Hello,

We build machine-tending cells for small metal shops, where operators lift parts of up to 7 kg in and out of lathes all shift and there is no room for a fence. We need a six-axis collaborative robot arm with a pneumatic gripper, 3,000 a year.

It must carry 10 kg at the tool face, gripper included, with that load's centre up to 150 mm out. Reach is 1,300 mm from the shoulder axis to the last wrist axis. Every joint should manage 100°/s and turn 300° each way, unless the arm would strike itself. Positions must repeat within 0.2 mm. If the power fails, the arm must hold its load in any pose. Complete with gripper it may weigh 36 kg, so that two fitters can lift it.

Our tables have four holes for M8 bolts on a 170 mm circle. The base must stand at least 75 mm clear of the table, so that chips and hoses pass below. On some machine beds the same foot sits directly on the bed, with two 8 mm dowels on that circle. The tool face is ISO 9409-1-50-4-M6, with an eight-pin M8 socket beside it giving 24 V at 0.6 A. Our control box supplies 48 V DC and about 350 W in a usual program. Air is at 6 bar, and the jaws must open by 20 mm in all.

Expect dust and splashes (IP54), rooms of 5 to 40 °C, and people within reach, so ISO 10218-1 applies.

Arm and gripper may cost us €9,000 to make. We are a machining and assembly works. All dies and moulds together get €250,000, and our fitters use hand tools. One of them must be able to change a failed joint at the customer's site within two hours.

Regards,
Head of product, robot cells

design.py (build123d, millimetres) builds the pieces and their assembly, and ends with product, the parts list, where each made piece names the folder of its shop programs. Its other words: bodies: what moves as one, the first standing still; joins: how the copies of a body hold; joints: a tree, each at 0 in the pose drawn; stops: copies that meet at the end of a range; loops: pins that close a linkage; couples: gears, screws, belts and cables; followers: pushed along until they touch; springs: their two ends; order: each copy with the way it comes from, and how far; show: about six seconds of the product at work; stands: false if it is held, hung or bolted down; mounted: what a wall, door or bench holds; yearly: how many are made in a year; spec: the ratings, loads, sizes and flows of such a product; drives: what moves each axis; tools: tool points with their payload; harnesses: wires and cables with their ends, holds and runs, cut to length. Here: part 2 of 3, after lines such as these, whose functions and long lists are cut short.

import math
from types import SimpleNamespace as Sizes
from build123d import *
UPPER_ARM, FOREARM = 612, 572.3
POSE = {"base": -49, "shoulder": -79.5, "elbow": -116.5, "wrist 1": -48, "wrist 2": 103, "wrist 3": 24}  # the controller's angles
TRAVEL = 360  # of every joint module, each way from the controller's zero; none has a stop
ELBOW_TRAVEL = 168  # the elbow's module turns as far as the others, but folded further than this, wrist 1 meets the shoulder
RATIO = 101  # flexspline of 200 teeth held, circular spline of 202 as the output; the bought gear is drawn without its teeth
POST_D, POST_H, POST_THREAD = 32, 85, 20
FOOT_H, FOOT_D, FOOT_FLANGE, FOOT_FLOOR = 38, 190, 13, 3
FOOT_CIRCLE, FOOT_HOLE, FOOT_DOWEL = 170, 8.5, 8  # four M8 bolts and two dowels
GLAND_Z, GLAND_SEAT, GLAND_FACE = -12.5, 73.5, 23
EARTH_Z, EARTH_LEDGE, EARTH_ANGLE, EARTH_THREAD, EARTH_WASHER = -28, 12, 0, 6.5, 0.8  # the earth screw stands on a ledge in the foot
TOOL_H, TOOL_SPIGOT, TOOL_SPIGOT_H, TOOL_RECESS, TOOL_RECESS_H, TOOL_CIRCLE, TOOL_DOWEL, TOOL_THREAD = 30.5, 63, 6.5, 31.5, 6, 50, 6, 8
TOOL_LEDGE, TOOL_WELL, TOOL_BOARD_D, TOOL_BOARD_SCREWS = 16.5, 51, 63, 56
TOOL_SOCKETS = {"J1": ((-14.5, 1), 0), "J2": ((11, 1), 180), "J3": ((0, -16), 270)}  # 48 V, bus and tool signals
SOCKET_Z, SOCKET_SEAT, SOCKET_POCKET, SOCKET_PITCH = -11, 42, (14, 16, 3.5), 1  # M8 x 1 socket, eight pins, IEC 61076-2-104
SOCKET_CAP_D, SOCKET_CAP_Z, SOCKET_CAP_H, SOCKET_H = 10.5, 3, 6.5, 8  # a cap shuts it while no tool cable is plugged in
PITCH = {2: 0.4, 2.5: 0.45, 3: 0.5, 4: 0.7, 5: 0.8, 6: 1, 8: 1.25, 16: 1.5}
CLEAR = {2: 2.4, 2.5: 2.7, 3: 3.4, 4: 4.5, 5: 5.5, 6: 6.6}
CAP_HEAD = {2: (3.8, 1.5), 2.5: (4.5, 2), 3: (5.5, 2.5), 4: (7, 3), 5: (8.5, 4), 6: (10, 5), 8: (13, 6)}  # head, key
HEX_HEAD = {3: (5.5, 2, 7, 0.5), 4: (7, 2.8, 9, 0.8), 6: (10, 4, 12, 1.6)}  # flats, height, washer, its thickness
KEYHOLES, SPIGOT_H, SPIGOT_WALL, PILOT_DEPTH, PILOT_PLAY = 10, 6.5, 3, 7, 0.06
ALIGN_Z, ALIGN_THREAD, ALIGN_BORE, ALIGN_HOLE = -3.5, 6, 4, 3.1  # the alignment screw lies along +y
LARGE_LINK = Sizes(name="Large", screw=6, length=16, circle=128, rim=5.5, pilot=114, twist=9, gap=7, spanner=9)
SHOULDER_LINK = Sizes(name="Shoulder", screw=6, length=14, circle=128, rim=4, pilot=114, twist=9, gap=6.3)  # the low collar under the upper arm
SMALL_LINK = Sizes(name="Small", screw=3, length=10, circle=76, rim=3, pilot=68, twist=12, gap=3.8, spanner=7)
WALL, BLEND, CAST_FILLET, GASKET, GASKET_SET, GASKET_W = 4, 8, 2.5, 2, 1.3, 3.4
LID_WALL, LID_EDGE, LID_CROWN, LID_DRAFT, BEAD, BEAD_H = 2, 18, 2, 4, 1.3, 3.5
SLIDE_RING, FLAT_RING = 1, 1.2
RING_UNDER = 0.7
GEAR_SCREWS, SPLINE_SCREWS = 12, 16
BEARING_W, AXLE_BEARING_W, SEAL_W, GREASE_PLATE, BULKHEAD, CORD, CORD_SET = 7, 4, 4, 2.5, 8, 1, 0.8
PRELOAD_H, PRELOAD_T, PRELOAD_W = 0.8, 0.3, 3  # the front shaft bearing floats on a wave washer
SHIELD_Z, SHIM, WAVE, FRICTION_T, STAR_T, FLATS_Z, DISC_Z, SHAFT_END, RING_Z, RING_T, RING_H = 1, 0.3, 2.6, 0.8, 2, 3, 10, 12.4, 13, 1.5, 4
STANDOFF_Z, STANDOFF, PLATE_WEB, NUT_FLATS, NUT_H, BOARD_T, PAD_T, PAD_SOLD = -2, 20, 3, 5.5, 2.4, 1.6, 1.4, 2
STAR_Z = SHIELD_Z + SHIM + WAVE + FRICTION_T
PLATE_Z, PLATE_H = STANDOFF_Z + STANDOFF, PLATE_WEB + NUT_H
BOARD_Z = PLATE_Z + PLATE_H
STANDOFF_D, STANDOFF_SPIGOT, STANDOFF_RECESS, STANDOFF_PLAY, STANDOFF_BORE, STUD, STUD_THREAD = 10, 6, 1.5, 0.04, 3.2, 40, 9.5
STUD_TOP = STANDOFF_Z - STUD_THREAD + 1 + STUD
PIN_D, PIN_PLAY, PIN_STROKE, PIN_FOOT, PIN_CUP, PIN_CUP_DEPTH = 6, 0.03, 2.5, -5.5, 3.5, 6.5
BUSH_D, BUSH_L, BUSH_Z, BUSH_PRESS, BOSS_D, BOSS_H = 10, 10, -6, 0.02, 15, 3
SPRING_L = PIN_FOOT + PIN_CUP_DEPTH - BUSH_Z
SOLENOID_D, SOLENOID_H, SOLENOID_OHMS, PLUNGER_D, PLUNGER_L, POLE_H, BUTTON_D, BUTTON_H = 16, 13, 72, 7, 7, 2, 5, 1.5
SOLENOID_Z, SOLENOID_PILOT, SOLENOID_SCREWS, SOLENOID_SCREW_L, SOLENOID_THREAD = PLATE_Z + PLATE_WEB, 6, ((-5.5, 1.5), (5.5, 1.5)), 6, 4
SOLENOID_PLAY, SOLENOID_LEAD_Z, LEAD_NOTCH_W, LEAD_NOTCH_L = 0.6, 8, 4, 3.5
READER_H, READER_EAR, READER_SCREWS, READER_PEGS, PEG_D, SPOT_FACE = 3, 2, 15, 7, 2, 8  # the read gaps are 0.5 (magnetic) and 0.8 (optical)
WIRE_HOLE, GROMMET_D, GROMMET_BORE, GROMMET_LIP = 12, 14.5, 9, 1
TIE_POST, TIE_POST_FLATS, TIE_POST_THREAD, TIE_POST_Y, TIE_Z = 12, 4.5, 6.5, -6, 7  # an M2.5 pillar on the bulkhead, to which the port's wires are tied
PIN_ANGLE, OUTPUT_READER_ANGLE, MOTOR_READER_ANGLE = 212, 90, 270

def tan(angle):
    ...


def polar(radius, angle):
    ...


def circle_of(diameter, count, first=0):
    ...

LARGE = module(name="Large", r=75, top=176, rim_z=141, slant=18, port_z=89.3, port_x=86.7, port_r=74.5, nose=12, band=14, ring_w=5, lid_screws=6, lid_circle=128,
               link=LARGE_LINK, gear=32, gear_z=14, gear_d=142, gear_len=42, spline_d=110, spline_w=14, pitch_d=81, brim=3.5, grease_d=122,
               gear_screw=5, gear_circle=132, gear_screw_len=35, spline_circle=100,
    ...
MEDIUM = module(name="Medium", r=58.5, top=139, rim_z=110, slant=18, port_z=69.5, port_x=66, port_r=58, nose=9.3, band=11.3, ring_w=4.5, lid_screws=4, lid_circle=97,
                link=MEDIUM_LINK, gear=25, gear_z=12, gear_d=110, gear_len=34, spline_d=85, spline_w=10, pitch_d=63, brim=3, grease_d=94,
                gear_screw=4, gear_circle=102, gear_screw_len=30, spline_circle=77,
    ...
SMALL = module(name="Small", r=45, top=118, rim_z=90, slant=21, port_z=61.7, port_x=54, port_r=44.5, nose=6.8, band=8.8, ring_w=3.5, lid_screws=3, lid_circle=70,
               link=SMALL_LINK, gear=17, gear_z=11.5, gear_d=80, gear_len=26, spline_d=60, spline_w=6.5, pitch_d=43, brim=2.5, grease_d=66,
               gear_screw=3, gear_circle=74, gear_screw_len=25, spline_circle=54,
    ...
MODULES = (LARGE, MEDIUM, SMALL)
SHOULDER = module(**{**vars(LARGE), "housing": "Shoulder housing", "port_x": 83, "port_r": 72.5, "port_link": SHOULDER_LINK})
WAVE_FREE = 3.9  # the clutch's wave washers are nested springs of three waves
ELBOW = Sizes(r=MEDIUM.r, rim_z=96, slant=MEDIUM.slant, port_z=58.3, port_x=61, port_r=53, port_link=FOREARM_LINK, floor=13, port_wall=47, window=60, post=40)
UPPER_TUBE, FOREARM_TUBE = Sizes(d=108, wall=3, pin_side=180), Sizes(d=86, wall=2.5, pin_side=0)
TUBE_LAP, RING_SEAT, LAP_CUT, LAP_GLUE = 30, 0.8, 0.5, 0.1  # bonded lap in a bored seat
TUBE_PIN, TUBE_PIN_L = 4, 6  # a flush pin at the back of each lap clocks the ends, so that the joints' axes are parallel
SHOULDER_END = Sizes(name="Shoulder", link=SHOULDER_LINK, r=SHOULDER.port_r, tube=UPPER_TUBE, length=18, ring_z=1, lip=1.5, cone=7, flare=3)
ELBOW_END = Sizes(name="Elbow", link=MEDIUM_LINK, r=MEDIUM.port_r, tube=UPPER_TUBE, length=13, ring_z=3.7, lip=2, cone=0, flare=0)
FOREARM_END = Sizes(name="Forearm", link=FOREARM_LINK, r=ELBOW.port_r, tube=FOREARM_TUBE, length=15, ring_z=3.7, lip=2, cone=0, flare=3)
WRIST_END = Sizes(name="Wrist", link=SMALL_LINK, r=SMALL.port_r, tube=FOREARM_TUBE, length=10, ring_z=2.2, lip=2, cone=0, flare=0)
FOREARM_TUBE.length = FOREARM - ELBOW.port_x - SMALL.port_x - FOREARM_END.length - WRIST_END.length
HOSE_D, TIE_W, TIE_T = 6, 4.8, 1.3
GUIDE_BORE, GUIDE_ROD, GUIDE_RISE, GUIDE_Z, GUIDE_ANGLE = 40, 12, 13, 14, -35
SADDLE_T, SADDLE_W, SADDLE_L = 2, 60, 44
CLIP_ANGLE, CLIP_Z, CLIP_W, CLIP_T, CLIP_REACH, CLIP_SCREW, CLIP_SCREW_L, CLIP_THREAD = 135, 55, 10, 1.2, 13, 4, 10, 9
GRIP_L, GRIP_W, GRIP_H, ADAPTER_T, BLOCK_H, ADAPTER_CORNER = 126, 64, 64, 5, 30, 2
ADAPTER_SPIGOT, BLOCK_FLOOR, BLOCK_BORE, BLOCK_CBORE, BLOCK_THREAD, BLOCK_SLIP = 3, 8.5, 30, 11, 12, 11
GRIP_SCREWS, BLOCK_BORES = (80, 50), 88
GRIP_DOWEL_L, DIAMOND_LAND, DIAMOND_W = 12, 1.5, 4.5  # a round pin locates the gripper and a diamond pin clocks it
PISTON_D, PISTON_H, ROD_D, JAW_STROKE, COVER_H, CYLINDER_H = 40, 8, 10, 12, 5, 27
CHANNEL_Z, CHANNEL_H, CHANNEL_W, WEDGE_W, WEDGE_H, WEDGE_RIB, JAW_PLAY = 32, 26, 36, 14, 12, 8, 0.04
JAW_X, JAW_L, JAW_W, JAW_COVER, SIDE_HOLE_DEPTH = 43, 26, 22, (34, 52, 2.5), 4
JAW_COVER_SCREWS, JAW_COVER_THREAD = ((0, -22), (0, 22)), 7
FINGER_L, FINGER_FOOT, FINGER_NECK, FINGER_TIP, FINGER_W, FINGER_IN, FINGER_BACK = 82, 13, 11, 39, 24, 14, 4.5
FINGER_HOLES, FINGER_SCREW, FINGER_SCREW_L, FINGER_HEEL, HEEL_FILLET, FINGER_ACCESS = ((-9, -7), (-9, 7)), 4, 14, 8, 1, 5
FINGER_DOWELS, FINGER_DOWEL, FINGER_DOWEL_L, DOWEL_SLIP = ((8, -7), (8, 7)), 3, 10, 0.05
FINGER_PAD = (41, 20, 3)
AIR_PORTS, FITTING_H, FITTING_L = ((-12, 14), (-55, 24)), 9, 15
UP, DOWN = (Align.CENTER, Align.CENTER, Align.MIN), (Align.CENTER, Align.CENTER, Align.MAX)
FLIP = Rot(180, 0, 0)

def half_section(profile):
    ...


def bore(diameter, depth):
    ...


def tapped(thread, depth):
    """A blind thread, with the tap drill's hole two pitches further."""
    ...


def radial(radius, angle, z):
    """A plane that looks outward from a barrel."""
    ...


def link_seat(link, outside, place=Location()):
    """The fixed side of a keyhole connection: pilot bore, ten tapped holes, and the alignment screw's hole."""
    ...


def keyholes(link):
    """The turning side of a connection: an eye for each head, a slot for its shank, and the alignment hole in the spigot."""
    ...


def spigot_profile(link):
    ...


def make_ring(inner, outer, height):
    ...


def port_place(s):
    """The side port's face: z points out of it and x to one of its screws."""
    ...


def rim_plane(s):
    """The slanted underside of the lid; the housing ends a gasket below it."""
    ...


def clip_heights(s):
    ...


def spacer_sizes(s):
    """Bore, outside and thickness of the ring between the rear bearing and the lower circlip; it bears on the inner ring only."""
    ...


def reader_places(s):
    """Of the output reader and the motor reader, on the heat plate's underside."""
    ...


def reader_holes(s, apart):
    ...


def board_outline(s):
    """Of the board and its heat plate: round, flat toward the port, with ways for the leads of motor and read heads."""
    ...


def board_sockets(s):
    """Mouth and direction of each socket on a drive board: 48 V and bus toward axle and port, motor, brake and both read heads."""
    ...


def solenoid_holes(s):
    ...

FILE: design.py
def make_thermal_pad(s):
    # Drawn as the transistors squeeze it; it is sold PAD_SOLD thick
    with BuildPart() as pad:
        Box(*s.pad, PAD_T, align=UP)
    return pad.part


def peg_holes(sockets):
    """For the pegs of Micro-Fit 3.0 right-angle headers."""
    for mouth, direction in sockets:
        with Locations(mouth), Locations(polar(-4.68, direction)):
            Hole(1.5)


def make_drive_board(s):
    with BuildPart() as board:
        extrude(board_outline(s), BOARD_T)
        Hole(WIRE_HOLE / 2)
        with BuildSketch():  # the board is lowered over the solenoid, whose leads pass in the notch
            with Locations(s.solenoid_at):
                Circle(SOLENOID_D / 2 + SOLENOID_PLAY)
                SlotCenterPoint((0, -SOLENOID_D / 4), (0, (LEAD_NOTCH_W - SOLENOID_D) / 2 - LEAD_NOTCH_L), LEAD_NOTCH_W)
        extrude(amount=BOARD_T, mode=Mode.SUBTRACT)
        with Locations(*s.posts):
            Hole(1.6)
        if s is SMALL:
            peg_holes([board_sockets(s)[ref] for ref in ("J1", "J2", "J5")])
    return board.part


# ================================================================ foot, tubes, tool flange
def post_profile():
    return [(0, 0), (POST_D / 2, 0, 0.5), (POST_D / 2, POST_H, 0.5), (0, POST_H)]


def make_post():
    with BuildPart() as post:
        revolve(half_section(post_profile()), Axis.Z)
        with Locations(Pos(0, 0, POST_H), FLIP):
            tapped(8, POST_THREAD)
    return post.part


def foot_profile():
    room, shelf = LARGE_LINK.pilot / 2, FOOT_FLANGE - FOOT_H
    return [(0, -FOOT_H), (FOOT_D / 2, -FOOT_H, 0.5), (FOOT_D / 2, shelf, 2), (LARGE.r, shelf, 1), (LARGE.r, 0, 0.4), (room, 0, 0.5),
            (room, EARTH_Z), (room - EARTH_LEDGE, EARTH_Z, 0.5), (room - EARTH_LEDGE, FOOT_FLOOR - FOOT_H), (0, FOOT_FLOOR - FOOT_H)]


EARTH_AT = polar((LARGE_LINK.pilot - EARTH_LEDGE) / 2, EARTH_ANGLE)


def make_foot():
    with BuildPart() as foot:
        revolve(half_section(foot_profile()), Axis.Z)
        link_seat(LARGE_LINK, LARGE.r)
        with PolarLocations(FOOT_CIRCLE / 2, 4, 45):
            Hole(FOOT_HOLE / 2)
        with PolarLocations(FOOT_CIRCLE / 2, 2):
            Hole(FOOT_DOWEL / 2)
        with Locations(radial(GLAND_SEAT, 270, GLAND_Z)):
            Cylinder(GLAND_FACE / 2, 6, align=UP, mode=Mode.SUBTRACT)
            bore(16, 20)
        with Locations((*EARTH_AT, EARTH_Z)):
            tapped(4, EARTH_THREAD)
    return foot.part


def tube_profile(tube):
    """Both ends are faced and bored, as the drawn bore strays by more than the glue line."""
    outer, inner, depth = tube.d / 2, tube.d / 2 - tube.wall, TUBE_LAP + 1
    seat = inner + LAP_CUT
    return [(outer, 0), (seat, 0, 0.5), (seat, depth), (inner, depth), (inner, tube.length - depth), (seat, tube.length - depth), (seat, tube.length, 0.5), (outer, tube.length)]


def tube_pin_plane(tube, z):
    return radial(tube.d / 2, tube.pin_side - 180 / KEYHOLES, z)


def make_tube(tube):
    with BuildPart() as piece:
        revolve(half_section(tube_profile(tube)), Axis.Z)
        with Locations(*(tube_pin_plane(tube, z) for z in (TUBE_LAP / 2, tube.length - TUBE_LAP / 2))):
            bore(TUBE_PIN, 2 * tube.wall)
    return piece.part


def collar_root(end):
    """Where the collar's slope meets the tube."""
    return end.tube.d / 2, end.link.rim + end.link.gap + end.lip + (end.r - 0.2 - end.tube.d / 2) * tan(end.cone)


def tube_end_profile(end):
    """Spigot, keyhole rim, the groove for the screw heads, and the lap that is bonded into the tube."""
    link, rim, seat, outer = end.link, end.r - 0.2, end.r - FLAT_RING, end.tube.d / 2
    lap, lip, tip, throat = outer - end.tube.wall + LAP_CUT - LAP_GLUE, link.rim + link.gap, end.length + TUBE_LAP, link.pilot / 2 - SPIGOT_WALL
    inner = outer - end.tube.wall - 3
    bore_step = [(inner, lip + 4 + inner - throat), (throat, lip + 4)] if inner > throat else [(inner, link.rim), (throat, link.rim + inner - throat)]
    return [*spigot_profile(link), (rim, 0, 0.3), (rim, end.ring_z), (seat, end.ring_z), (seat, link.rim), (link.pilot / 2, link.rim),
            (link.pilot / 2, lip), (seat, lip), (seat, lip + RING_SEAT), (rim, lip + RING_SEAT), (rim, lip + end.lip, 0.2),
            collar_root(end), (outer, end.length), (lap, end.length), (lap, tip, 1), (inner, tip, 0.5), *bore_step]


def make_tube_end(end):
    with BuildPart() as piece:
        revolve(half_section(tube_end_profile(end)), Axis.Z)
        if end.flare:
            radius, height = collar_root(end)
            fillet(piece.edges().filter_by(GeomType.CIRCLE).sort_by_distance((radius, 0, height))[0], end.flare)
        keyholes(end.link)
        with Locations(tube_pin_plane(end.tube, end.length + TUBE_LAP / 2)):
            bore(TUBE_PIN, TUBE_PIN_L + 2)
    return piece.part


def make_tube_ring(end):
    return make_ring(2 * (end.r - FLAT_RING) - RING_UNDER, 2 * end.r, end.link.rim + end.link.gap + RING_SEAT - end.ring_z)


def tool_flange_profile():
    room, shoulder, floor = SMALL_LINK.pilot / 2, TOOL_SPIGOT_H - TOOL_H, TOOL_RECESS_H - TOOL_H
    return [(0, floor), (TOOL_RECESS / 2, floor), (TOOL_RECESS / 2, -TOOL_H, 0.5), (TOOL_SPIGOT / 2, -TOOL_H, 0.5), (TOOL_SPIGOT / 2, shoulder), (SMALL.r, shoulder, 3), (SMALL.r, 0, 0.4),
            (room, 0, 0.5), (room, -TOOL_LEDGE), (TOOL_WELL / 2, -TOOL_LEDGE), (TOOL_WELL / 2, -TOOL_LEDGE - 2.5), (0, -TOOL_LEDGE - 2.5)]


def make_tool_flange():
    with BuildSketch(radial(SOCKET_SEAT, 270, SOCKET_Z)) as pocket:
        RectangleRounded(*SOCKET_POCKET)
    with BuildPart() as flange:
        revolve(half_section(tool_flange_profile()), Axis.Z)
        link_seat(SMALL_LINK, SMALL.r)
        with Locations(Pos(0, 0, -TOOL_H) * FLIP):
            with PolarLocations(TOOL_CIRCLE / 2, 4, 45):
                tapped(6, TOOL_THREAD)
            with Locations((0, TOOL_CIRCLE / 2)):
                bore(TOOL_DOWEL, TOOL_THREAD)
        with Locations((0, 0, -TOOL_LEDGE)), PolarLocations(TOOL_BOARD_SCREWS / 2, 3, 90):
            tapped(2.5, 5.5)
        extrude(pocket.sketch, SMALL.r - SOCKET_SEAT, mode=Mode.SUBTRACT)
        with Locations(radial(SOCKET_SEAT, 270, SOCKET_Z)):
            bore(8, 12)
    return flange.part


def make_tool_board():
    with BuildPart() as board:
        Cylinder(TOOL_BOARD_D / 2, BOARD_T, align=UP)
        with PolarLocations(TOOL_BOARD_SCREWS / 2, 3, 90):
            Hole(CLEAR[2.5] / 2)
        peg_holes([TOOL_SOCKETS["J1"]])
    return board.part


def make_tool_socket():
    with BuildPart() as socket:
        Cylinder(4, 8, align=DOWN)
        with BuildSketch():
            RegularPolygon(5, 6, major_radius=False)
        extrude(amount=2)
        Cylinder(4, SOCKET_H, align=UP)
        with Locations((0, 0, SOCKET_H)):
            bore(6, 5)
            with Locations((0, 0, -1)), Locations((0, 0), *circle_of(3.8, 7)):
                Cylinder(0.3, 4, align=DOWN)
    return socket.part


def make_socket_cap():
    outer, top = SOCKET_CAP_D / 2, SOCKET_CAP_Z + SOCKET_CAP_H
    with BuildPart() as cap:
        revolve(half_section([(4, SOCKET_CAP_Z, 0.3), (outer, SOCKET_CAP_Z), (outer, top, 0.8), (0, top), (0, SOCKET_H), (4, SOCKET_H)]), Axis.Z)
    return cap.part


def make_gland():
    with BuildPart() as gland:
        revolve(half_section([(4.6, -8), (8, -8), (8, 0), (7.6, 0), (7.6, 19), (9.5, 19), (9.5, 25, 2.5), (4.6, 25)]), Axis.Z)
        for z, height in ((0, 3.5), (5.5, 13.5)):
            with BuildSketch(Plane.XY.offset(z)):
                RegularPolygon(9.5, 6, major_radius=False)
                Circle(4.6, mode=Mode.SUBTRACT)
            extrude(amount=height)
    return gland.part


def make_hose_tie(tube, hump, height, head_angle):
    """A cable tie round a tube and over what lies on its +x side: a hump of this radius and height."""
    middle = tube.d / 2 + height - hump
    with BuildPart() as tie:
        with BuildSketch():
            for grow, mode in ((TIE_T, Mode.ADD), (0, Mode.SUBTRACT)):
                big, small = tube.d / 2 + grow, hump + grow
                lean = math.degrees(math.acos((big - small) / middle))
                (x0, y0), (x1, y1) = polar(big, lean), polar(small, lean)
                with BuildLine():
                    ThreePointArc((x0, y0), (-big, 0), (x0, -y0))
                    Line((x0, -y0), (middle + x1, -y1))
                    ThreePointArc((middle + x1, -y1), (middle + small, 0), (middle + x1, y1))
                    Line((middle + x1, y1), (x0, y0))
                make_face(mode=mode)
        extrude(amount=TIE_W / 2, both=True)
        with Locations(radial(tube.d / 2 + 0.5, head_angle, 0)):
            Box(TIE_W + 1.6, 7, 5, align=UP)
    return tie.part


GUIDE_RING = Pos(FOREARM_TUBE.d / 2 + GUIDE_RISE, 0, GUIDE_Z)
SADDLE_R = FOREARM_TUBE.d / 2 - 3  # of the saddle's back, which runs out toward the tube at both sides


def make_hose_guide():
    """A smooth bow on a saddle; the tie runs over the saddle, beside the bow."""
    with BuildPart() as guide:
        with BuildSketch():
            with Locations((FOREARM_TUBE.d / 2 + SADDLE_T - SADDLE_R, 0)):
                Circle(SADDLE_R)
            Rectangle(FOREARM_TUBE.d, SADDLE_W, align=(Align.MIN, Align.CENTER), mode=Mode.INTERSECT)
        extrude(amount=SADDLE_L / 2, both=True)
        with Locations(GUIDE_RING * Rot(0, 0, 180)):
            Torus((GUIDE_BORE + GUIDE_ROD) / 2, GUIDE_ROD / 2)
        Cylinder(FOREARM_TUBE.d / 2, 2 * SADDLE_L, mode=Mode.SUBTRACT)
    return guide.part


CLIP_EYE = (ELBOW.r + HOSE_D + CLIP_T - 1, -CLIP_REACH)  # x runs out along the clip's screw


def make_hose_clip():
    """A P-clip as it lies on the elbow piece's barrel."""
    with BuildPart() as clip:
        with BuildSketch():
            with Locations(CLIP_EYE):
                Circle(HOSE_D + CLIP_T)
            with Locations((ELBOW.r + 2 * CLIP_T, CLIP_W / 2)):
                Rectangle(4 * CLIP_T, CLIP_REACH + CLIP_W / 2, align=Align.MAX)
            with Locations(CLIP_EYE):
                Circle(HOSE_D, mode=Mode.SUBTRACT)
            Circle(ELBOW.r, mode=Mode.SUBTRACT)
        extrude(amount=CLIP_W / 2, both=True)
        with Locations(radial(ELBOW.r + 2 * CLIP_T, 0, 0)):
            bore(CLEAR[CLIP_SCREW], 4 * CLIP_T)
    return clip.part


# ================================================================ gripper
def make_adapter_plate():
    with BuildPart() as plate:
        with BuildSketch():
            RectangleRounded(GRIP_L, GRIP_W, ADAPTER_CORNER)
        extrude(amount=ADAPTER_T)
        Cylinder((TOOL_RECESS - PILOT_PLAY) / 2, ADAPTER_SPIGOT, align=DOWN)
        chamfer(plate.edges().sort_by(Axis.Z)[0], 0.5)
        with PolarLocations(TOOL_CIRCLE / 2, 4, 45):
            Hole(CLEAR[6] / 2)
        with Locations((0, TOOL_CIRCLE / 2)):
            Hole((TOOL_DOWEL + DOWEL_SLIP) / 2)
    return plate.part


def make_adapter_block():
    with BuildPart() as block:
        with BuildSketch():
            RectangleRounded(GRIP_L, GRIP_W, ADAPTER_CORNER)
            with GridLocations(BLOCK_BORES / 2, 0, 3, 1):
                Circle(BLOCK_BORE / 2, mode=Mode.SUBTRACT)
        extrude(amount=BLOCK_H)
        with Locations((0, 0, BLOCK_H)):
            with PolarLocations(TOOL_CIRCLE / 2, 4, 45):
                CounterBoreHole(CLEAR[6] / 2, BLOCK_CBORE / 2, BLOCK_H - BLOCK_FLOOR)
            with GridLocations(*GRIP_SCREWS, 2, 2):
                tapped(5, BLOCK_THREAD)
            with GridLocations(0, TOOL_CIRCLE, 1, 2):
                Hole(TOOL_DOWEL / 2)
        with Locations((0, TOOL_CIRCLE / 2)):  # the flange's dowel slips in, so that the tool comes off by hand
            Cylinder((TOOL_DOWEL + DOWEL_SLIP) / 2, BLOCK_SLIP, align=UP, mode=Mode.SUBTRACT)
    return block.part


def make_gripper_body():
    with BuildPart() as body:
        Box(GRIP_L, GRIP_W, GRIP_H, align=UP)
        chamfer(body.edges(), 0.8)
        Cylinder(PISTON_D / 2, CYLINDER_H, align=UP, mode=Mode.SUBTRACT)
        Cylinder(PISTON_D / 2 + 1.5, COVER_H, align=UP, mode=Mode.SUBTRACT)
        Cylinder(ROD_D / 2, CHANNEL_Z, align=UP, mode=Mode.SUBTRACT)
        with Locations((0, 0, (CYLINDER_H + CHANNEL_Z) / 2)):  # groove of the rod seal
            Cylinder(ROD_D / 2 + 1.25, 2, mode=Mode.SUBTRACT)
        with Locations((0, 0, CHANNEL_Z)):
            Box(2 * JAW_X + JAW_L, CHANNEL_W, CHANNEL_H, align=UP, mode=Mode.SUBTRACT)
            with GridLocations(2 * JAW_X - JAW_STROKE, 0, 2, 1):
                Box(JAW_L + JAW_STROKE, JAW_W + 0.4, GRIP_H, align=UP, mode=Mode.SUBTRACT)
        with Locations((0, 0, GRIP_H)), GridLocations(*GRIP_SCREWS, 2, 2):
            CounterBoreHole(CLEAR[5] / 2, 4.75, GRIP_H - 30)
        with GridLocations(0, TOOL_CIRCLE, 1, 2):
            Cylinder((TOOL_DOWEL + DOWEL_SLIP) / 2, 7, align=UP, mode=Mode.SUBTRACT)
        with Locations((0, 0, GRIP_H)), Locations(*JAW_COVER_SCREWS):
            bore(3, JAW_COVER_THREAD)
        (near_x, near_z), (far_x, far_z) = AIR_PORTS
        for x, z in AIR_PORTS:  # M5 ports
            with Locations(Plane((x, -GRIP_W / 2, z), z_dir=(0, -1, 0))):
                bore(5, 6)
                bore(2.5, GRIP_W / 2 + 1 if x == far_x else 9)
        with Locations((near_x, -PISTON_D / 2 - 4, near_z)):  # passage to the rod side: opens
            Cylinder(1, CYLINDER_H - near_z, align=UP, mode=Mode.SUBTRACT)
        with Locations((near_x, -PISTON_D / 2 + 3, CYLINDER_H)):
            Box(2.4, 16, 1.6, align=DOWN, mode=Mode.SUBTRACT)
        with Locations((far_x, 0, far_z)):  # passage to the cover side: closes
            bore(2, far_z - COVER_H)
        with Locations((far_x - 1.2, 0, COVER_H)):
            Box(abs(far_x), 2.4, 1.6, align=(Align.MIN, Align.CENTER, Align.MIN), mode=Mode.SUBTRACT)
        for side in (-1, 1):  # side mounting and sensor holes
            with Locations(Plane((side * GRIP_L / 2, 0, 0), x_dir=(0, 0, 1), z_dir=(side, 0, 0))):
                with Locations((8, 0), (20, 0), (32, 0), (8, 25), (8, -25), (32, 25), (32, -25)):
                    bore(4.2, SIDE_HOLE_DEPTH)
                with Locations((57, 12), (57, -12)):
                    bore(7, SIDE_HOLE_DEPTH)
    return body.part


def make_gripper_cover():
    with BuildPart() as cover:
        with Locations((0, 0, COVER_H)):
            Cylinder(PISTON_D / 2 + 1.5, COVER_H - 0.5, align=DOWN)
            Cylinder(6, 1, align=UP)
    return cover.part


def make_jaw_cover():
    """The black plate between the jaws."""
    with BuildPart() as cover:
        with BuildSketch(Plane.XY.offset(GRIP_H)):
            RectangleRounded(*JAW_COVER[:2], 3)
        extrude(amount=JAW_COVER[2])
        chamfer(cover.edges().group_by(Axis.Z)[-1], 0.5)
        with Locations((0, 0, GRIP_H + JAW_COVER[2])), Locations(*JAW_COVER_SCREWS):
            bore(CLEAR[3], JAW_COVER[2])
    return cover.part


PISTON_Z = COVER_H + 1
WEDGE_Z = CHANNEL_Z + 1 + WEDGE_H / 2


def wedge_rib(width, height):
    """The 45 degree rib on the wedge's +y side, and the groove that it runs in."""
    with BuildSketch(Plane.XZ.offset(-WEDGE_W / 2)) as rib:
        with Locations((0, WEDGE_Z)):
            Polygon(((-width - height) / 2, -height / 2), ((width - height) / 2, -height / 2), ((width + height) / 2, height / 2), ((height - width) / 2, height / 2), align=None)
    return rib.sketch


def make_gripper_piston():
    """Piston, rod and double wedge, with the jaws open."""
    outer, rod = PISTON_D / 2 - JAW_PLAY, ROD_D / 2 - JAW_PLAY
    groove = PISTON_Z + PISTON_H / 2
    with BuildPart() as piston:
        revolve(half_section([(0, PISTON_Z), (outer, PISTON_Z, 0.8), (outer, groove - 1.3), (outer - 1.6, groove - 1.3), (outer - 1.6, groove + 1.3), (outer, groove + 1.3),
                              (outer, PISTON_Z + PISTON_H, 0.8), (8, PISTON_Z + PISTON_H), (8, PISTON_Z + PISTON_H + 1), (rod, PISTON_Z + PISTON_H + 1), (rod, WEDGE_Z), (0, WEDGE_Z)]), Axis.Z)
        with Locations((0, 0, WEDGE_Z)):
            Box(WEDGE_H + WEDGE_RIB + 2, WEDGE_W, WEDGE_H)
        rib = extrude(wedge_rib(WEDGE_RIB, WEDGE_H), 5, dir=(0, 1, 0))
        add(rib, rotation=(0, 0, 180))
    return piston.part


def make_gripper_jaw():
    height, half = CHANNEL_H - 2 * JAW_PLAY, CHANNEL_W / 2 - JAW_PLAY
    with BuildPart() as jaw:
        with BuildSketch(Plane.XY.offset(CHANNEL_Z + JAW_PLAY)):
            inner, outer, arm = JAW_X - JAW_L / 2, JAW_X + JAW_L / 2, WEDGE_W / 2 + JAW_PLAY
            Polygon((-6, arm), (inner, arm), (inner, -half), (outer, -half), (outer, half), (-6, half), align=None)
        extrude(amount=height)
        extrude(wedge_rib(WEDGE_RIB + 2 * JAW_PLAY, 2 * CHANNEL_H), 5.2, dir=(0, 1, 0), mode=Mode.SUBTRACT)
        with Locations((JAW_X, 0, GRIP_H + 1)):
            Box(JAW_L, JAW_W, 8, align=DOWN)
            with Locations(*FINGER_HOLES):
                bore(FINGER_SCREW, 9)
            with Locations(*FINGER_DOWELS):
                bore(FINGER_DOWEL, FINGER_DOWEL_L / 2)
    return jaw.part


def finger_side():
    """Seen along y: foot, neck, and the paddle, which is set in toward the other finger."""
    half = JAW_L / 2
    with BuildSketch(Plane.XZ) as side:
        with BuildLine():
            Polyline((-half, 0), (half, 0), (half, FINGER_FOOT), (7.5, FINGER_FOOT), (3, FINGER_TIP), (1, FINGER_L - 16), (8 - FINGER_IN, FINGER_L), (-FINGER_IN, FINGER_L),
                     (-FINGER_IN, FINGER_TIP), (-FINGER_BACK, FINGER_TIP - 12), (-FINGER_BACK, FINGER_FOOT), (-half, FINGER_FOOT), close=True)
        make_face()
        fillet(side.vertices().filter_by(lambda v: -5 < v.X < 8), 4.5)
    return side.sketch


def finger_front():
    """Seen along x: the neck is waisted between foot and paddle."""
    half, neck = FINGER_W / 2, FINGER_NECK / 2
    right = [(half, 0), (half, FINGER_FOOT), (neck, FINGER_FOOT), (neck, FINGER_TIP - 12), (half, FINGER_TIP - 5), (half, FINGER_L)]
    with BuildSketch(Plane.YZ) as front:
        Polygon(*right, *((-y, z) for y, z in right[::-1]), align=None)
        fillet(front.vertices().filter_by(lambda v: abs(v.X) < half - 1), 4.5)
    return front.sketch


def make_finger():
    with BuildSketch(Plane.XZ) as step_down:
        with Locations((-FINGER_BACK, FINGER_HEEL)):
            RectangleRounded(JAW_L, FINGER_FOOT, HEEL_FILLET, align=(Align.MAX, Align.MIN))
    with BuildPart() as finger:
        extrude(finger_side(), FINGER_W, both=True)
        extrude(finger_front(), JAW_L, both=True, mode=Mode.INTERSECT)
        extrude(step_down.sketch, FINGER_W, both=True, mode=Mode.SUBTRACT)
        with Locations((0, 0, FINGER_HEEL)), Locations(*FINGER_HOLES):
            bore(CLEAR[FINGER_SCREW], FINGER_HEEL)
            Cylinder(FINGER_ACCESS / 2, FINGER_L, align=UP, mode=Mode.SUBTRACT)
        with Locations(*FINGER_DOWELS):
            Cylinder((FINGER_DOWEL + DOWEL_SLIP) / 2, FINGER_DOWEL_L / 2 + 1.5, align=UP, mode=Mode.SUBTRACT)
    return finger.part


def make_finger_pad():
    with BuildPart() as pad:
        with BuildSketch():
            RectangleRounded(*FINGER_PAD[:2], 3)
        extrude(amount=FINGER_PAD[2])
    return pad.part


# ================================================================ standard parts
def shank(thread, length):
    tip = 0.6 * PITCH[thread]
    revolve(half_section([(0, 0), (thread / 2, 0), (thread / 2, -length, tip), (0, -length)]), Axis.Z)


def hexagon(flats, z=0):
    with BuildSketch(Plane.XY.offset(z)) as sketch:
        RegularPolygon(flats / 2, 6, major_radius=False)
    return sketch.sketch


def make_cap_screw(thread, length):
    head, key = CAP_HEAD[thread]
    with BuildPart() as screw:
        Cylinder(head / 2, thread, align=UP)
        extrude(hexagon(key, thread), -0.55 * thread, mode=Mode.SUBTRACT)
        shank(thread, length)
    return screw.part


def make_keyhole_screw(link):
    """Hexagon screw with a captive washer, ISO 10644."""
    flats, height, washer, thick = HEX_HEAD[link.screw]
    with BuildPart() as screw:
        Cylinder(washer / 2, thick, align=UP)
        extrude(hexagon(flats, thick), height)
        shank(link.screw, link.length - thick)
    return screw.part


def make_set_screw(length):
    with BuildPart() as screw:
        shank(3, length)
        extrude(hexagon(1.5), -2, mode=Mode.SUBTRACT)
    return screw.part


def make_stud():
    with BuildPart() as stud:
        shank(3, STUD)
        chamfer(stud.edges().sort_by(Axis.Z)[-1], 0.3)
    return stud.part


def make_lid_screw():
    with BuildPart() as screw:
        revolve(half_section([(0, 0), (2.85, 0), (2.85, 0.4), (2.2, 1.2), (1.2, 1.65), (0, 1.65)]), Axis.Z)
        extrude(hexagon(2, 1.65), -1.2, mode=Mode.SUBTRACT)
        shank(3, 8)
    return screw.part


def make_standoff(length, stud, size=3, flats=NUT_FLATS):
    with BuildPart() as standoff:
        extrude(hexagon(flats), length)
        shank(size, stud)
        with Locations((0, 0, length)):
            bore(size, 8)
    return standoff.part


def make_nut(length):
    """Also the lid posts, which are tapped right through."""
    with BuildPart() as nut:
        extrude(hexagon(NUT_FLATS), length)
        Hole(1.5)
    return nut.part


def make_dowel(diameter, length):
    with BuildPart() as dowel:
        Cylinder((diameter + 0.01) / 2, length, align=UP)  # m6
        chamfer(dowel.edges().filter_by(GeomType.CIRCLE), diameter / 10)
    return dowel.part


def make_diamond_pin():
    """Its head is relieved along y, toward the round pin, so that the distance between the two may stray."""
    half = TOOL_DOWEL / 2
    with BuildPart() as pin:
        add(make_dowel(TOOL_DOWEL, GRIP_DOWEL_L))
        with BuildSketch(Plane.XY.offset(GRIP_DOWEL_L / 2)):
            Circle(half + 1)
            Polygon((half + 0.1, DIAMOND_LAND / 2), (0, DIAMOND_W / 2), (-half - 0.1, DIAMOND_LAND / 2), (-half - 0.1, -DIAMOND_LAND / 2), (0, -DIAMOND_W / 2), (half + 0.1, -DIAMOND_LAND / 2),
                    align=None, mode=Mode.SUBTRACT)
        extrude(amount=GRIP_DOWEL_L / 2, mode=Mode.SUBTRACT)
    return pin.part


def make_air_fitting():
    """Push-in elbow; the hose leaves along x."""
    with BuildPart() as fitting:
        extrude(hexagon(8), 3)
        Cylinder(4, FITTING_H + 3, align=UP)
        shank(5, 4)
        with Locations(Plane((FITTING_L, 0, FITTING_H), z_dir=(1, 0, 0))):
            Cylinder(5, FITTING_L + 2, align=DOWN)
            bore(HOSE_D, 10)
            bore(3, FITTING_L + 1)
        with Locations((0, 0, FITTING_H)):
            bore(2.4, FITTING_H + 4)
    return fitting.part


# ================================================================ where the modules stand
def turn(angle):
    return Rot(0, 0, angle)


def lift(z):
    return Pos(0, 0, z)


def across(length):
    """From one port to the port that faces it at the other end of a tube."""
    return turn(-180 / KEYHOLES) * lift(length) * FLIP * turn(180 / KEYHOLES)


# For each joint, the place of its housing and the place of its output flange.
HOUSING, OUTPUT = {}, {}
HOUSING["base"] = lift(POST_H + FOOT_H) * turn(-90)
OUTPUT["base"] = HOUSING["base"] * turn(-90 - POSE["base"])
OUTPUT["shoulder"] = HOUSING["base"] * port_place(LARGE)
HOUSING["shoulder"] = OUTPUT["shoulder"] * turn(POSE["shoulder"] + 90 - 180 / KEYHOLES)
UPPER_ROOT = HOUSING["shoulder"] * port_place(SHOULDER)
UPPER_TIP = UPPER_ROOT * across(UPPER_ARM - SHOULDER.port_x - MEDIUM.port_x)
HOUSING["elbow"] = UPPER_TIP * port_place(MEDIUM).inverse()
OUTPUT["elbow"] = HOUSING["elbow"] * turn(POSE["elbow"] + 180)
ELBOW_PLACE = OUTPUT["elbow"] * FLIP
FOREARM_ROOT = ELBOW_PLACE * port_place(ELBOW)
FOREARM_TIP = FOREARM_ROOT * across(FOREARM - ELBOW.port_x - SMALL.port_x)
HOUSING["wrist 1"] = FOREARM_TIP * port_place(SMALL).inverse()
OUTPUT["wrist 1"] = HOUSING["wrist 1"] * turn(-POSE["wrist 1"] - 90 + 180 / KEYHOLES)
HOUSING["wrist 2"] = OUTPUT["wrist 1"] * port_place(SMALL).inverse()
OUTPUT["wrist 2"] = HOUSING["wrist 2"] * turn(-POSE["wrist 2"] + 180 / KEYHOLES)
HOUSING["wrist 3"] = OUTPUT["wrist 2"] * port_place(SMALL).inverse()

OUTPUT["wrist 3"] = HOUSING["wrist 3"] * turn(-POSE["wrist 3"])
TOOL = OUTPUT["wrist 3"] * lift(-TOOL_H) * FLIP
GRIPPER = TOOL * lift(ADAPTER_T + BLOCK_H)

# Module, the body of its housing and the body of its output. Base and shoulder turn their housings, the others their flanges.
AXES = {"base": (LARGE, "shoulder link", "foot"), "shoulder": (SHOULDER, "upper arm", "shoulder link"), "elbow": (MEDIUM, "upper arm", "forearm"),
        "wrist 1": (SMALL, "forearm", "wrist link 1"), "wrist 2": (SMALL, "wrist link 1", "wrist link 2"), "wrist 3": (SMALL, "wrist link 2", "tool")}
# The high-torque gears of size 32, 25 and 17 bear 281, 140 and 51 N m on average, 433, 204 and 70 as repeated peaks, and 841, 369 and 143 for a moment.
# N m at the joint (motor x 101 x 0.75, or what the gear bears if that is less), degrees a second, the motor's lasting torque and amps, and grams of the bought units' parts.
RATING = {"Large": Sizes(rated=280, peak=330, speed=120, motor=3.85, amps=15, gear=(960, 800, 430, 200, 360), stator=(750, 390, 320), bearing=6806, axle_bearing=6704),
          "Medium": Sizes(rated=135, peak=150, speed=180, motor=1.78, amps=10.5, gear=(480, 400, 175, 110, 145), stator=(365, 155, 167), bearing=6805, axle_bearing=6703),
          "Small": Sizes(rated=41, peak=56, speed=180, motor=0.55, amps=3.3, gear=(220, 160, 62, 62, 42), stator=(140, 75, 52), bearing=6804, axle_bearing=6702)}

PLACES, PIECES, BODIES = {}, {}, {"foot": []}
JOINS, JOINTS, STOPS, COUPLES, FOLLOWERS, SPRINGS, DRIVES, ORDER = [], [], [], [], [], [], [], []
RINGS = []  # the place of a connection, and a step that closes its spanner gap
PARTS = {}  # by joint, the copies that the wiring refers to


def point(place, x=0, y=0, z=0):
    return [round(v, 3) for v in (place * Pos(x, y, z)).position]


def way(place, x=0, y=0, z=0):
    return [round(v, 6) for v in ((place * Pos(x, y, z)).position - place.position).normalized()]


def put(piece, place, body):
    """Enters one copy and gives its name."""
    PLACES.setdefault(piece, []).append(place)
    name = f"{piece}-{len(PLACES[piece])}"
    BODIES.setdefault(body, []).append(name)
    return name


def step(names, come=None, travel=60, **more):
    return {"put": [names] if isinstance(names, str) else list(names), **({"from": come, "travel": travel} if come else {}), **more}


def group(name, *steps):
    return {"group": name, "steps": list(steps)}


def made(name, material, finish, **more):
    PIECES[name] = {"folder": name.lower().replace(" ", "_"), "material": material, "finish": finish, **more}


def bought(name, sold_as, finish=None, material=None, grams=None, **more):
    PIECES[name] = {"bought": sold_as, **({"finish": finish, "material": material} if finish else {}), **({"grams": grams} if grams else {}), **more}


def thread(male, size, start, end, at=(0, 0)):
    return {"male": male, "d": size, "pitch": PITCH[size], "from": [*at, start], "to": [*at, end]}


# ================================================================ the pieces
ALUMINIUM, BRIGHT, GREY, BLUE, OLIVE = "aluminium 6061-T6", "aluminium", "#8b8a86 paint", "#a6c6df plastic", "#6d6b55 paint"
GRIPPER_UNIT = "pneumatic parallel gripper, double acting, 40 mm piston, 12 mm a jaw, 6 bar"


def list_standoff(name, length, stud, size=3):
    bought(name, f"hex standoff M{size}x{length} male-female, {stud} mm stud", "steel", "steel", threads=[thread(True, size, 0, -stud), thread(False, size, length, length - 8)])


def list_keyhole_screw(link):
    bought(f"{link.name} keyhole screw", f"hexagon screw with captive washer ISO 10644 M{link.screw}x{link.length} 10.9", "steel", "steel",
           threads=[thread(True, link.screw, 0, HEX_HEAD[link.screw][3] - link.length)])


def list_module(s):
    n, r = s.name, RATING[s.name]
    made(s.housing, "aluminium A356", GREY, inside=BRIGHT)  # all castings are in the T6 temper
    made(f"{n} lid", "PP", BLUE)
    made(f"{n} gasket", "foam", "black rubber")  # closed cells, self-adhesive on the housing's side
    made(f"{n} slide ring", "PTFE", "light grey plastic", flexible=True)
    made(f"{n} flat ring", "rubber NBR", "black rubber")
    for piece in ("output flange", "cable axle", "grease plate", "heat plate"):
        made(f"{n} {piece}", ALUMINIUM, BRIGHT)
    made(f"{n} motor shaft", "alloy steel 42CrMo4", "steel")
    made(f"{n} brake star", "steel C45", "blackened steel")
    made(f"{n} friction washer", "spring steel", "steel")
    made(f"{n} drive board", "FR4", "green")
    gear = f"strain wave reducer size {s.gear}, high-torque hat type, 101:1, with crossed roller output bearing"
    for piece, grams in zip(("gear outer ring", "gear inner ring", "circular spline", "flexspline", "wave generator"), r.gear):
        bought(f"{n} {piece}", gear, "steel", "steel", grams)
    PIECES[f"{n} gear inner ring"]["threads"] = [thread(False, s.gear_screw, s.race_z, s.race_z + s.spline_thread, at) for at in circle_of(s.spline_circle, SPLINE_SCREWS, 180 / SPLINE_SCREWS)]
    motor = f"frameless servo motor {s.stator_d} x {s.stack}, three-phase, 48 V, {r.motor} N m, {r.amps} A"
    for piece, finish, material, grams in zip(("stator", "winding", "rotor"), ("blackened steel", "copper", "steel"), ("steel", "copper", "steel"), r.stator):
        bought(f"{n} {piece}", motor, finish, material, grams)
    for ring in ("inner", "outer"):
        bought(f"{n} shaft bearing {ring}", f"ball bearing {r.bearing}-2RS {s.shaft}x{s.bearing_d}x{BEARING_W}", "steel", "steel")  # its contact seals shut the grease in
        bought(f"{n} axle bearing {ring}", f"ball bearing {r.axle_bearing}-ZZ {s.axle}x{s.axle_bearing}x{AXLE_BEARING_W}", "steel", "steel")
    bought(f"{n} shaft seal", f"radial shaft seal {s.seal_land}x{s.bearing_d}x{SEAL_W} NBR", "black rubber", "rubber NBR")
    bought(f"{n} flange O-ring", f"ORING {s.pitch_d + 3}x{CORD}")
    bought(f"{n} plate O-ring", f"ORING {s.grease_d - 2.5}x{CORD}")
    bought(f"{n} gear screw", f"ISO4762 M{s.gear_screw}x{s.gear_screw_len}")
    bought(f"{n} flange screw", f"ISO4762 M{s.gear_screw}x{s.gear_screw_len}")
    list_keyhole_screw(s.link)
    bought(f"{n} circlip", f"circlip DIN 471 {s.shaft}x{s.clip}", "blackened steel", "spring steel", flexible=True)
    bought(f"{n} bearing spacer", "precision shim ring {:g}x{:g}x{:g}".format(*spacer_sizes(s)), "steel", "steel")  # picked in steps of 0.05 to leave no play
    bought(f"{n} shim", f"shim ring DIN 988 {s.shaft}x{s.shim_d}x{SHIM}", "steel", "steel")
    bought(f"{n} wave washer", f"nested wave washer {s.shaft + 0.5}x{s.shim_d - 0.5}, {s.wave_turns} turns of {s.wave_t}, {WAVE_FREE} mm free, {s.wave_force} N at {WAVE} mm",
           "blackened steel", "spring steel", flexible=True)
    bought(f"{n} preload washer", f"wave washer for a {s.bearing_d} mm bearing, 40 N at {PRELOAD_H} mm", "blackened steel", "spring steel", flexible=True)
    bought(f"{n} encoder disc", f"reflective code disc {2 * s.disc_r:g} mm on a {s.disc_seat} mm hub", "chrome", "aluminium")
    bought(f"{n} encoder ring", f"absolute magnetic encoder ring {2 * s.ring_r:g} mm on a {s.axle} mm hub", "blackened steel", "steel")
    bought(f"{n} thermal pad", f"self-adhesive thermal gap pad {s.pad[0]}x{s.pad[1]}x{PAD_SOLD}", "#c9a0a8 plastic", "silicone")
    bought(f"{n} lid post", f"hex standoff M3x{s.lid_post} female-female", "steel", "steel", threads=[thread(False, 3, 0, s.lid_post)])


for size in MODULES:
    list_module(size)
made(SHOULDER.housing, "aluminium A356", GREY, inside=BRIGHT)
list_keyhole_screw(SHOULDER_LINK)
for tube_end in (SHOULDER_END, ELBOW_END, FOREARM_END, WRIST_END):
    made(f"{tube_end.name} tube end", ALUMINIUM, BRIGHT)
    made(f"{tube_end.name} tube ring", "rubber NBR", "black rubber")
for plain in ("Post", "Foot", "Tool flange", "Plate standoff"):
    made(plain, ALUMINIUM, BRIGHT)
made("Upper arm tube", "aluminium 6063-T6", BRIGHT)
made("Forearm tube", "aluminium 6063-T6", BRIGHT)
made("Elbow piece", "aluminium A356", GREY, inside=BRIGHT)
made("Brake pin", "case-hardening steel 16MnCr5", "steel")
made("Brake spring", "spring steel", "steel")
made("Tool board", "FR4", "green")
made("Adapter plate", ALUMINIUM, "#85816b anodised")
made("Adapter block", ALUMINIUM, "#7d7963 anodised")
made("Finger", ALUMINIUM, "#1c1c1c anodised")
made("Finger pad", "rubber NBR", "#eeede8 plastic")  # white rubber
list_standoff("Tie post", TIE_POST, 6, 2.5)
list_standoff("Elbow lid post", ELBOW.post, 6)
bought("Grommet", f"slit cable grommet for a {WIRE_HOLE} mm hole, {GROMMET_BORE} mm bore", "black rubber", "rubber CR")
bought("Plate stud", f"ROD M3x{STUD}")
bought("Plate nut", "ISO4032 M3")
bought("Solenoid", f"tubular push solenoid {SOLENOID_D} x {SOLENOID_H}, 12 V 2 W, 48 V 32 W for pull-in, {PIN_STROKE} mm stroke, face mounted, with tail button", "zinc steel", "steel", 17,
       threads=[thread(False, 2, 0, SOLENOID_THREAD, at) for at in SOLENOID_SCREWS])
bought("Solenoid screw", f"ISO4762 M2x{SOLENOID_SCREW_L}")
bought("Solenoid plunger", PIECES["Solenoid"]["bought"], "steel", "steel", 3)
bought("Brake bush", f"hardened drill bush DIN 179 A {PIN_D}x{BUSH_D}x{BUSH_L}", "steel", "steel")
bought("Tube pin", f"ISO2338 {TUBE_PIN}x{TUBE_PIN_L}")
bought("Earth screw", "ISO4762 M4x6", "zinc steel", "steel")
bought("Earth washer", "serrated lock washer DIN 6798 A 4.3", "zinc steel", "spring steel")
bought("Motor reader", "optical encoder read head, A B index, 3.3 V, with leads", "black plastic", "PC", 2)
bought("Output reader", "absolute magnetic encoder read head, SPI, 3.3 V, with leads", "#1f5d3a plastic", "PC", 2)
bought("Reader screw", "ISO4762 M2x5")
bought("Lid screw", "ISO7380 M3x8")
bought("Alignment screw", "ISO4026 M3x8")
bought("Foot bolt", "ISO4762 M8x30", "zinc steel", "steel")
bought("Gland", "GLAND M16", "steel", "brass")
bought("Tool board screw", "ISO4762 M2.5x6")
bought("Tool socket", "M8 panel connector, 8 pins, 30 V 1.5 A, with leads", "steel", "brass", 6,
       threads=[{**thread(True, 8, *ends), "pitch": SOCKET_PITCH} for ends in ((0, -8), (2, SOCKET_H))])
bought("Socket cap", "screw cap for an M8 connector", "light grey plastic", "PA6", threads=[{**thread(False, 8, SOCKET_CAP_Z, SOCKET_H), "pitch": SOCKET_PITCH}])
bought("Adapter screw", "ISO4762 M6x20")
bought("Adapter dowel", "ISO2338 6x20")
bought("Gripper dowel", f"ISO2338 {TOOL_DOWEL}x{GRIP_DOWEL_L}")
bought("Gripper diamond pin", f"diamond locating pin {TOOL_DOWEL}x{GRIP_DOWEL_L}, m6 shank, hardened", "steel", "steel")
bought("Gripper screw", "ISO4762 M5x40")
bought("Finger screw", f"ISO4762 M{FINGER_SCREW}x{FINGER_SCREW_L}")
bought("Finger dowel", f"ISO2338 {FINGER_DOWEL}x{FINGER_DOWEL_L}")
bought("Gripper body", GRIPPER_UNIT, OLIVE, "aluminium", 980,
       threads=[{"male": False, "d": 5, "pitch": PITCH[5], "from": [x, -GRIP_W / 2, z], "to": [x, 6 - GRIP_W / 2, z]} for x, z in AIR_PORTS]
       + [thread(False, 3, GRIP_H, GRIP_H - JAW_COVER_THREAD, at) for at in JAW_COVER_SCREWS])
bought("Gripper cover", GRIPPER_UNIT, BRIGHT, "aluminium", 18)
bought("Gripper jaw cover", GRIPPER_UNIT, "#1c1c1c anodised", "aluminium", 12)
bought("Jaw cover screw", "ISO7380 M3x8")
bought("Gripper piston", GRIPPER_UNIT, "steel", "steel", 115)
bought("Gripper piston seal", GRIPPER_UNIT, "black rubber", "rubber NBR", 0.5)
bought("Gripper rod seal", GRIPPER_UNIT, "black rubber", "rubber NBR", 0.1)
bought("Gripper jaw", GRIPPER_UNIT, "blackened steel", "steel", 280, threads=[thread(False, FINGER_SCREW, GRIP_H + 1, GRIP_H - 8, (JAW_X + x, y)) for x, y in FINGER_HOLES])
bought("Air fitting", "push-in swivel elbow M5 for 6 mm hose", "#2b62c4 plastic", "brass", 6, threads=[thread(True, 5, 0, -4)])
bought("Upper arm tie", "cable tie 430 x 4.8", "black plastic", "PA6", flexible=True)
bought("Post tie", "cable tie 160 x 4.8", "black plastic", "PA6", flexible=True)
bought("Forearm tie", "cable tie 360 x 4.8", "black plastic", "PA6", flexible=True)
bought("Hose guide", f"cable guide ring, {GUIDE_BORE} mm bore, with a saddle for a cable tie", "black plastic", "PA6")
bought("Hose clip", f"P-clip for {2 * HOSE_D} mm, M{CLIP_SCREW} hole", "black plastic", "PA6")
bought("Hose clip screw", f"ISO4762 M{CLIP_SCREW}x{CLIP_SCREW_L}")


# ================================================================ copies, joints and the order of assembly
def build_joint(joint):
    """Enters one joint module's copies, joins and motions, and gives the steps that build it on the bench."""
    s, fixed, moving = AXES[joint]
    n, frame, out, spin, brake, clutch = s.name, HOUSING[joint], OUTPUT[joint], f"{joint} rotor", f"{joint} brake", f"{joint} clutch"
    front, rear, far, catch = way(frame, z=-1), way(frame, z=1), s.top, f"{joint} brake pin"
    deck = frame * lift(s.deck)
    plate_place, pin_place, solenoid_place = deck * lift(PLATE_Z), deck * Pos(*s.pin_at), deck * Pos(*s.solenoid_at, SOLENOID_Z)

    housing = put(s.housing, frame, fixed)
    stator, winding, outer_ring, flexspline = (put(f"{n} {piece}", frame, fixed) for piece in ("stator", "winding", "gear outer ring", "flexspline"))
    flange, axle, inner_ring, spline = (put(f"{n} {piece}", out, moving) for piece in ("output flange", "cable axle", "gear inner ring", "circular spline"))
    shaft, rotor, cam = (put(f"{n} {piece}", frame, spin) for piece in ("motor shaft", "rotor", "wave generator"))
    rear_bearing = [put(f"{n} shaft bearing inner", frame * lift(s.ceiling), spin), put(f"{n} shaft bearing outer", frame * lift(s.ceiling), fixed)]
    front_bearing = [put(f"{n} shaft bearing inner", frame * lift(s.front_bearing), spin), put(f"{n} shaft bearing outer", out * lift(s.front_bearing), moving)]
    axle_bearing = [put(f"{n} axle bearing inner", plate_place, moving), put(f"{n} axle bearing outer", plate_place, fixed)]
    grease_plate = put(f"{n} grease plate", frame * lift(s.seat), fixed)
    seal = put(f"{n} shaft seal", frame * lift(s.seat - 3), fixed)
    plate_cord = put(f"{n} plate O-ring", frame * lift(s.seat + CORD_SET / 2), fixed)
    flange_cord = put(f"{n} flange O-ring", out * lift(s.gear_z - CORD_SET / 2), moving)
    preload = put(f"{n} preload washer", out * lift(s.front_bearing - PRELOAD_H), moving)
    gear_screws = [put(f"{n} gear screw", frame * Pos(*at, s.race_z + 1) * FLIP, fixed) for at in circle_of(s.gear_circle, GEAR_SCREWS)]
    flange_screws = [put(f"{n} flange screw", out * Pos(*at, s.screw_seat) * FLIP, moving) for at in circle_of(s.spline_circle, SPLINE_SCREWS, 180 / SPLINE_SCREWS)]
    # The flat ring waits on the housing's barrel, and is rolled back over the slide ring once the screws are tight.
    slide_ring, flat_ring = (put(f"{n} {piece}", frame * lift(s.band) * FLIP, fixed) for piece in ("slide ring", "flat ring"))
    RINGS.extend([(out, step(slide_ring, in_place="opened")), (out, step(flat_ring, in_place="threaded"))])

    spacer = put(f"{n} bearing spacer", frame * lift(s.ceiling + BEARING_W), spin)
    clips = [put(f"{n} circlip", frame * lift(z), spin) for z in clip_heights(s)]
    # The star is a slip clutch, laid in lasting grease (friction 0.13). It slips at 4.2, 1.9 and 0.62 N m, which is 425, 190 and 63 N m at the joint:
    # above the drive's peak and under the gear's. The wave washer is pressed in by 1.3 mm, so a tenth of scatter or wear costs 8 %
    washers = [put(f"{n} friction washer", deck * lift(z), spin) for z in (STAR_Z - FRICTION_T, STAR_Z + STAR_T)]
    star = put(f"{n} brake star", deck * lift(STAR_Z) * turn(PIN_ANGLE + 45), clutch)
    friction = [put(f"{n} shim", deck * lift(SHIELD_Z), spin), put(f"{n} wave washer", deck * lift(SHIELD_Z + SHIM), spin), washers[0], star, washers[1]]
    disc = put(f"{n} encoder disc", deck * lift(DISC_Z), spin)
    ring = put(f"{n} encoder ring", deck * lift(RING_Z), moving)
    standoffs = [put("Plate standoff", deck * Pos(*at, STANDOFF_Z), fixed) for at in s.posts]
    studs = [put("Plate stud", deck * Pos(*at, STUD_TOP), fixed) for at in s.posts]
    nuts = [put("Plate nut", plate_place * Pos(*at, PLATE_WEB), fixed) for at in s.posts]
    bush, spring = (put(piece, pin_place * lift(BUSH_Z), fixed) for piece in ("Brake bush", "Brake spring"))
    plate = put(f"{n} heat plate", plate_place, fixed)
    readers = [put(piece, plate_place * place, fixed) for piece, place in zip(("Output reader", "Motor reader"), reader_places(s))]
    screws = [put("Reader screw", plate_place * Pos(*at, -READER_EAR) * FLIP, fixed) for at in reader_holes(s, READER_SCREWS)]
    solenoid, plunger = put("Solenoid", solenoid_place, fixed), put("Solenoid plunger", solenoid_place, brake)
    solenoid_screws = [put("Solenoid screw", plate_place * Pos(*at) * FLIP, fixed) for at in solenoid_holes(s)]
    pin = put("Brake pin", pin_place, catch)
    pad = put(f"{n} thermal pad", plate_place * Pos(*s.pad_at, PLATE_WEB), fixed)
    board = put(f"{n} drive board", deck * lift(BOARD_Z), fixed)
    posts = [put(f"{n} lid post", deck * Pos(*at, BOARD_Z + BOARD_T), fixed) for at in s.posts]
    tie_post = put("Tie post", deck * Pos(*s.tie_at), fixed)
    PARTS[joint] = Sizes(board=board, winding=winding, solenoid=solenoid, readers=readers, last=posts[-1], housing=housing, tie_post=tie_post,
                         coil_post=posts[s.coil_post], grommet=put("Grommet", deck * lift(BOARD_Z), fixed))

    # The glue is retaining compound; that of encoders and axle bearing is of low strength, so that they can be pulled off
    JOINS.extend([[stator, housing, "glue"], [rotor, shaft, "glue"], [cam, shaft, "press"], [axle, flange, "press"], [seal, grease_plate, "press"],
                  [rear_bearing[0], shaft, "press"], [front_bearing[0], shaft, "press"], [rear_bearing[1], housing, "glue"],
                  [axle_bearing[1], plate, "press"], [axle_bearing[0], axle, "glue"], [disc, shaft, "glue"], [ring, axle, "glue"], [pad, plate, "glue"], [bush, housing, "press"],
                  [flat_ring, slide_ring, "press"]])
    housing_turns = joint in ("base", "shoulder")
    travel = ELBOW_TRAVEL if joint == "elbow" else TRAVEL
    axis = rear if housing_turns or joint == "elbow" else front
    JOINTS.extend([
        {"name": joint, "type": "hinge", "on": moving if housing_turns else fixed, "moves": fixed if housing_turns else moving,
         "at": point(frame, z=(s.race_z + s.seat) / 2), "axis": axis, "range": [-travel - POSE[joint], travel - POSE[joint]]},
        {"name": spin, "type": "hinge", "on": fixed, "moves": spin, "at": point(frame, z=s.ceiling + BEARING_W / 2), "axis": axis},
        {"name": clutch, "type": "hinge", "on": spin, "moves": clutch, "at": point(deck, z=STAR_Z + STAR_T / 2), "axis": axis, "holds_by": [washers[0], star]},
        {"name": brake, "type": "slide", "on": fixed, "moves": brake, "at": point(solenoid_place), "axis": rear, "range": [0, PIN_STROKE]},
        {"name": catch, "type": "slide", "on": fixed, "moves": catch, "at": point(pin_place), "axis": rear, "range": [0, PIN_STROKE]}])
    FOLLOWERS.append({"joint": catch, "between": [pin, plunger], "toward": 1})
    STOPS.extend({"joint": brake, "at": at, "between": [plunger, solenoid]} for at in (0, PIN_STROKE))
    COUPLES.append({"follows": spin, "drive": joint, "ratio": -RATIO if housing_turns else RATIO, "between": [cam, spline], "unit": True})
    SPRINGS.append({"copy": spring, "from": [fixed, point(pin_place, z=BUSH_Z)], "to": [catch, point(pin_place, z=BUSH_Z + SPRING_L)]})
    DRIVES.extend([{"joint": joint, "by": [stator, rotor], "rated": RATING[n].rated, "peak": RATING[n].peak, "speed": RATING[n].speed, "brake": True},
                   {"joint": brake, "by": [solenoid, plunger], "rated": 1.5, "peak": 2.4, "speed": 100}])

    return [step(housing), step(bush, rear, 80), step([stator, winding], front, far),
            # The lower circlip is fitted on the bench: seated, it passes the housing's shoulder, which leaves no room to spread it.
            group(f"{joint} shaft", step(shaft), step(rotor, rear, far), step(rear_bearing, rear), step(spacer, rear, 80), step(clips[0], rear, 80)),
            step(f"@{joint} shaft", front, far),
            group(f"{joint} seal", step(grease_plate), step(seal, front, 20), step(plate_cord, front, 20)), step(f"@{joint} seal", front, far),
            step([outer_ring, flexspline, inner_ring, spline, cam], front, far), step(gear_screws, front, 80),
            step(front_bearing, front, 30),
            group(f"{joint} pin", step(pin), step(spring, front, 20)), step(f"@{joint} pin", rear, 80),
            # The clutch is squeezed while the shaft's front end is still bare and stands on the press's anvil, so that no bearing takes that force.
            *(step(copy, rear, 80) for copy in (*friction, clips[1])),
            group(f"{joint} output", step(flange), step(axle, front, far), step(flange_cord, rear, far), step(preload, rear, far)),
            step(f"@{joint} output", front, far), step(flange_screws, front),
            *(step(copy, rear, 80) for copy in (disc, ring, tie_post, studs, standoffs)),
            group(f"{joint} plate", step(plate), step(axle_bearing, front, 20), step(readers, front, 20), step(screws, front, 20),
                  step([solenoid, plunger], rear, 30), step(solenoid_screws, front, 20), step(pad, rear, 20)),
            step(f"@{joint} plate", rear, 90), step(nuts, rear), step(board, rear), step(posts, rear)]


def link_screws(link, place, body):
    """The step that starts a connection's ten screws in its tapped side."""
    return step([put(f"{link.name} keyhole screw", place * Pos(*at, link.rim), body) for at in circle_of(link.circle, KEYHOLES)], way(place, z=1), 25)


def connect(name, link, place, body, has_keyholes):
    """The heads pass through the keyholes, the new part is twisted to the stop, and the alignment screw locks it.
    An open spanner then tightens the ten screws from the side, to 8, 3 or 1.3 N m; only after that do the rings close the gap."""
    side = 1 if has_keyholes else -1
    screw = put("Alignment screw", place * radial(link.pilot / 2 + ALIGN_THREAD - 0.5, 90, ALIGN_Z).location, body)
    return [step(name, way(place, z=side), 30, turn={"at": point(place), "axis": way(place, z=1), "angle": -side * link.twist}), step(screw, way(place, y=1), 30),
            *(closing for at, closing in RINGS if at is place)]


def mount_joint(joint, link, place, body):
    """A joint is built on the bench and goes on by its output flange (base, shoulder) or by its port."""
    steps, by_flange = build_joint(joint), place is OUTPUT[joint]
    screws = link_screws(link, place, body)
    ORDER.extend([screws, group(f"{joint} joint", *steps)] if by_flange else [group(f"{joint} joint", *steps, screws)])
    ORDER.extend(connect(f"@{joint} joint", link, place, body, by_flange))


def mount_tube(name, ends, places, body):
    """Both ends are bonded into the tube and pinned while the glue is wet; the tube then goes onto the port before it."""
    root, tip = (put(f"{end.name} tube end", place, body) for end, place in zip(ends, places))
    tube, along, pinning = put(f"{name} tube", places[0] * lift(ends[0].length), body), way(places[0], z=1), []
    for end, place, copy in zip(ends, places, (root, tip)):
        RINGS.append((place, step(put(f"{end.name} tube ring", place * lift(end.ring_z), body), in_place="threaded")))
        seat = place * tube_pin_plane(end.tube, end.length + TUBE_LAP / 2).location
        pin = put("Tube pin", seat * lift(-TUBE_PIN_L), body)
        JOINS.extend([[copy, tube, "glue"], [pin, copy, "press"]])
        pinning.append(step(pin, way(seat, z=1), 15))
    ORDER.extend([link_screws(ends[0].link, places[0], body), group(f"{body} tube", step(root), step(tube, along, 50), step(tip, along, 50), *pinning),
                  *connect(f"@{body} tube", ends[0].link, places[0], body, True)])


def close_lid(s, housing, frame, body):
    rear = way(frame, z=1)
    gasket = put(f"{s.name} gasket", frame * rim_plane(s).location * lift(-GASKET_SET), body)
    lid = put(f"{s.name} lid", frame, body)
    JOINS.append([gasket, housing, "glue"])
    ORDER.extend([step(gasket, rear, 70), step(lid, rear, 70), step([put("Lid screw", frame * Pos(*at, s.lid_seat + LID_WALL), body) for at in s.posts], rear, 20)])


def mount_foot():
    place, up = OUTPUT["base"], [0, 0, 1]
    bolts = circle_of(FOOT_CIRCLE, 4, 45)
    ORDER.extend([step([put("Post", place * Pos(*at, -FOOT_H - POST_H), "foot") for at in bolts]), step(put("Foot", place, "foot"), up),
                  step([put("Foot bolt", place * Pos(*at, FOOT_FLANGE - FOOT_H), "foot") for at in bolts], up),
                  step(put("Gland", place * radial(GLAND_SEAT, 270, GLAND_Z).location * turn(30), "foot"), way(place, y=-1), 40),
                  step(put("Earth washer", place * Pos(*EARTH_AT, EARTH_Z), "foot"), up), step(put("Earth screw", place * Pos(*EARTH_AT, EARTH_Z + EARTH_WASHER), "foot"), up)])
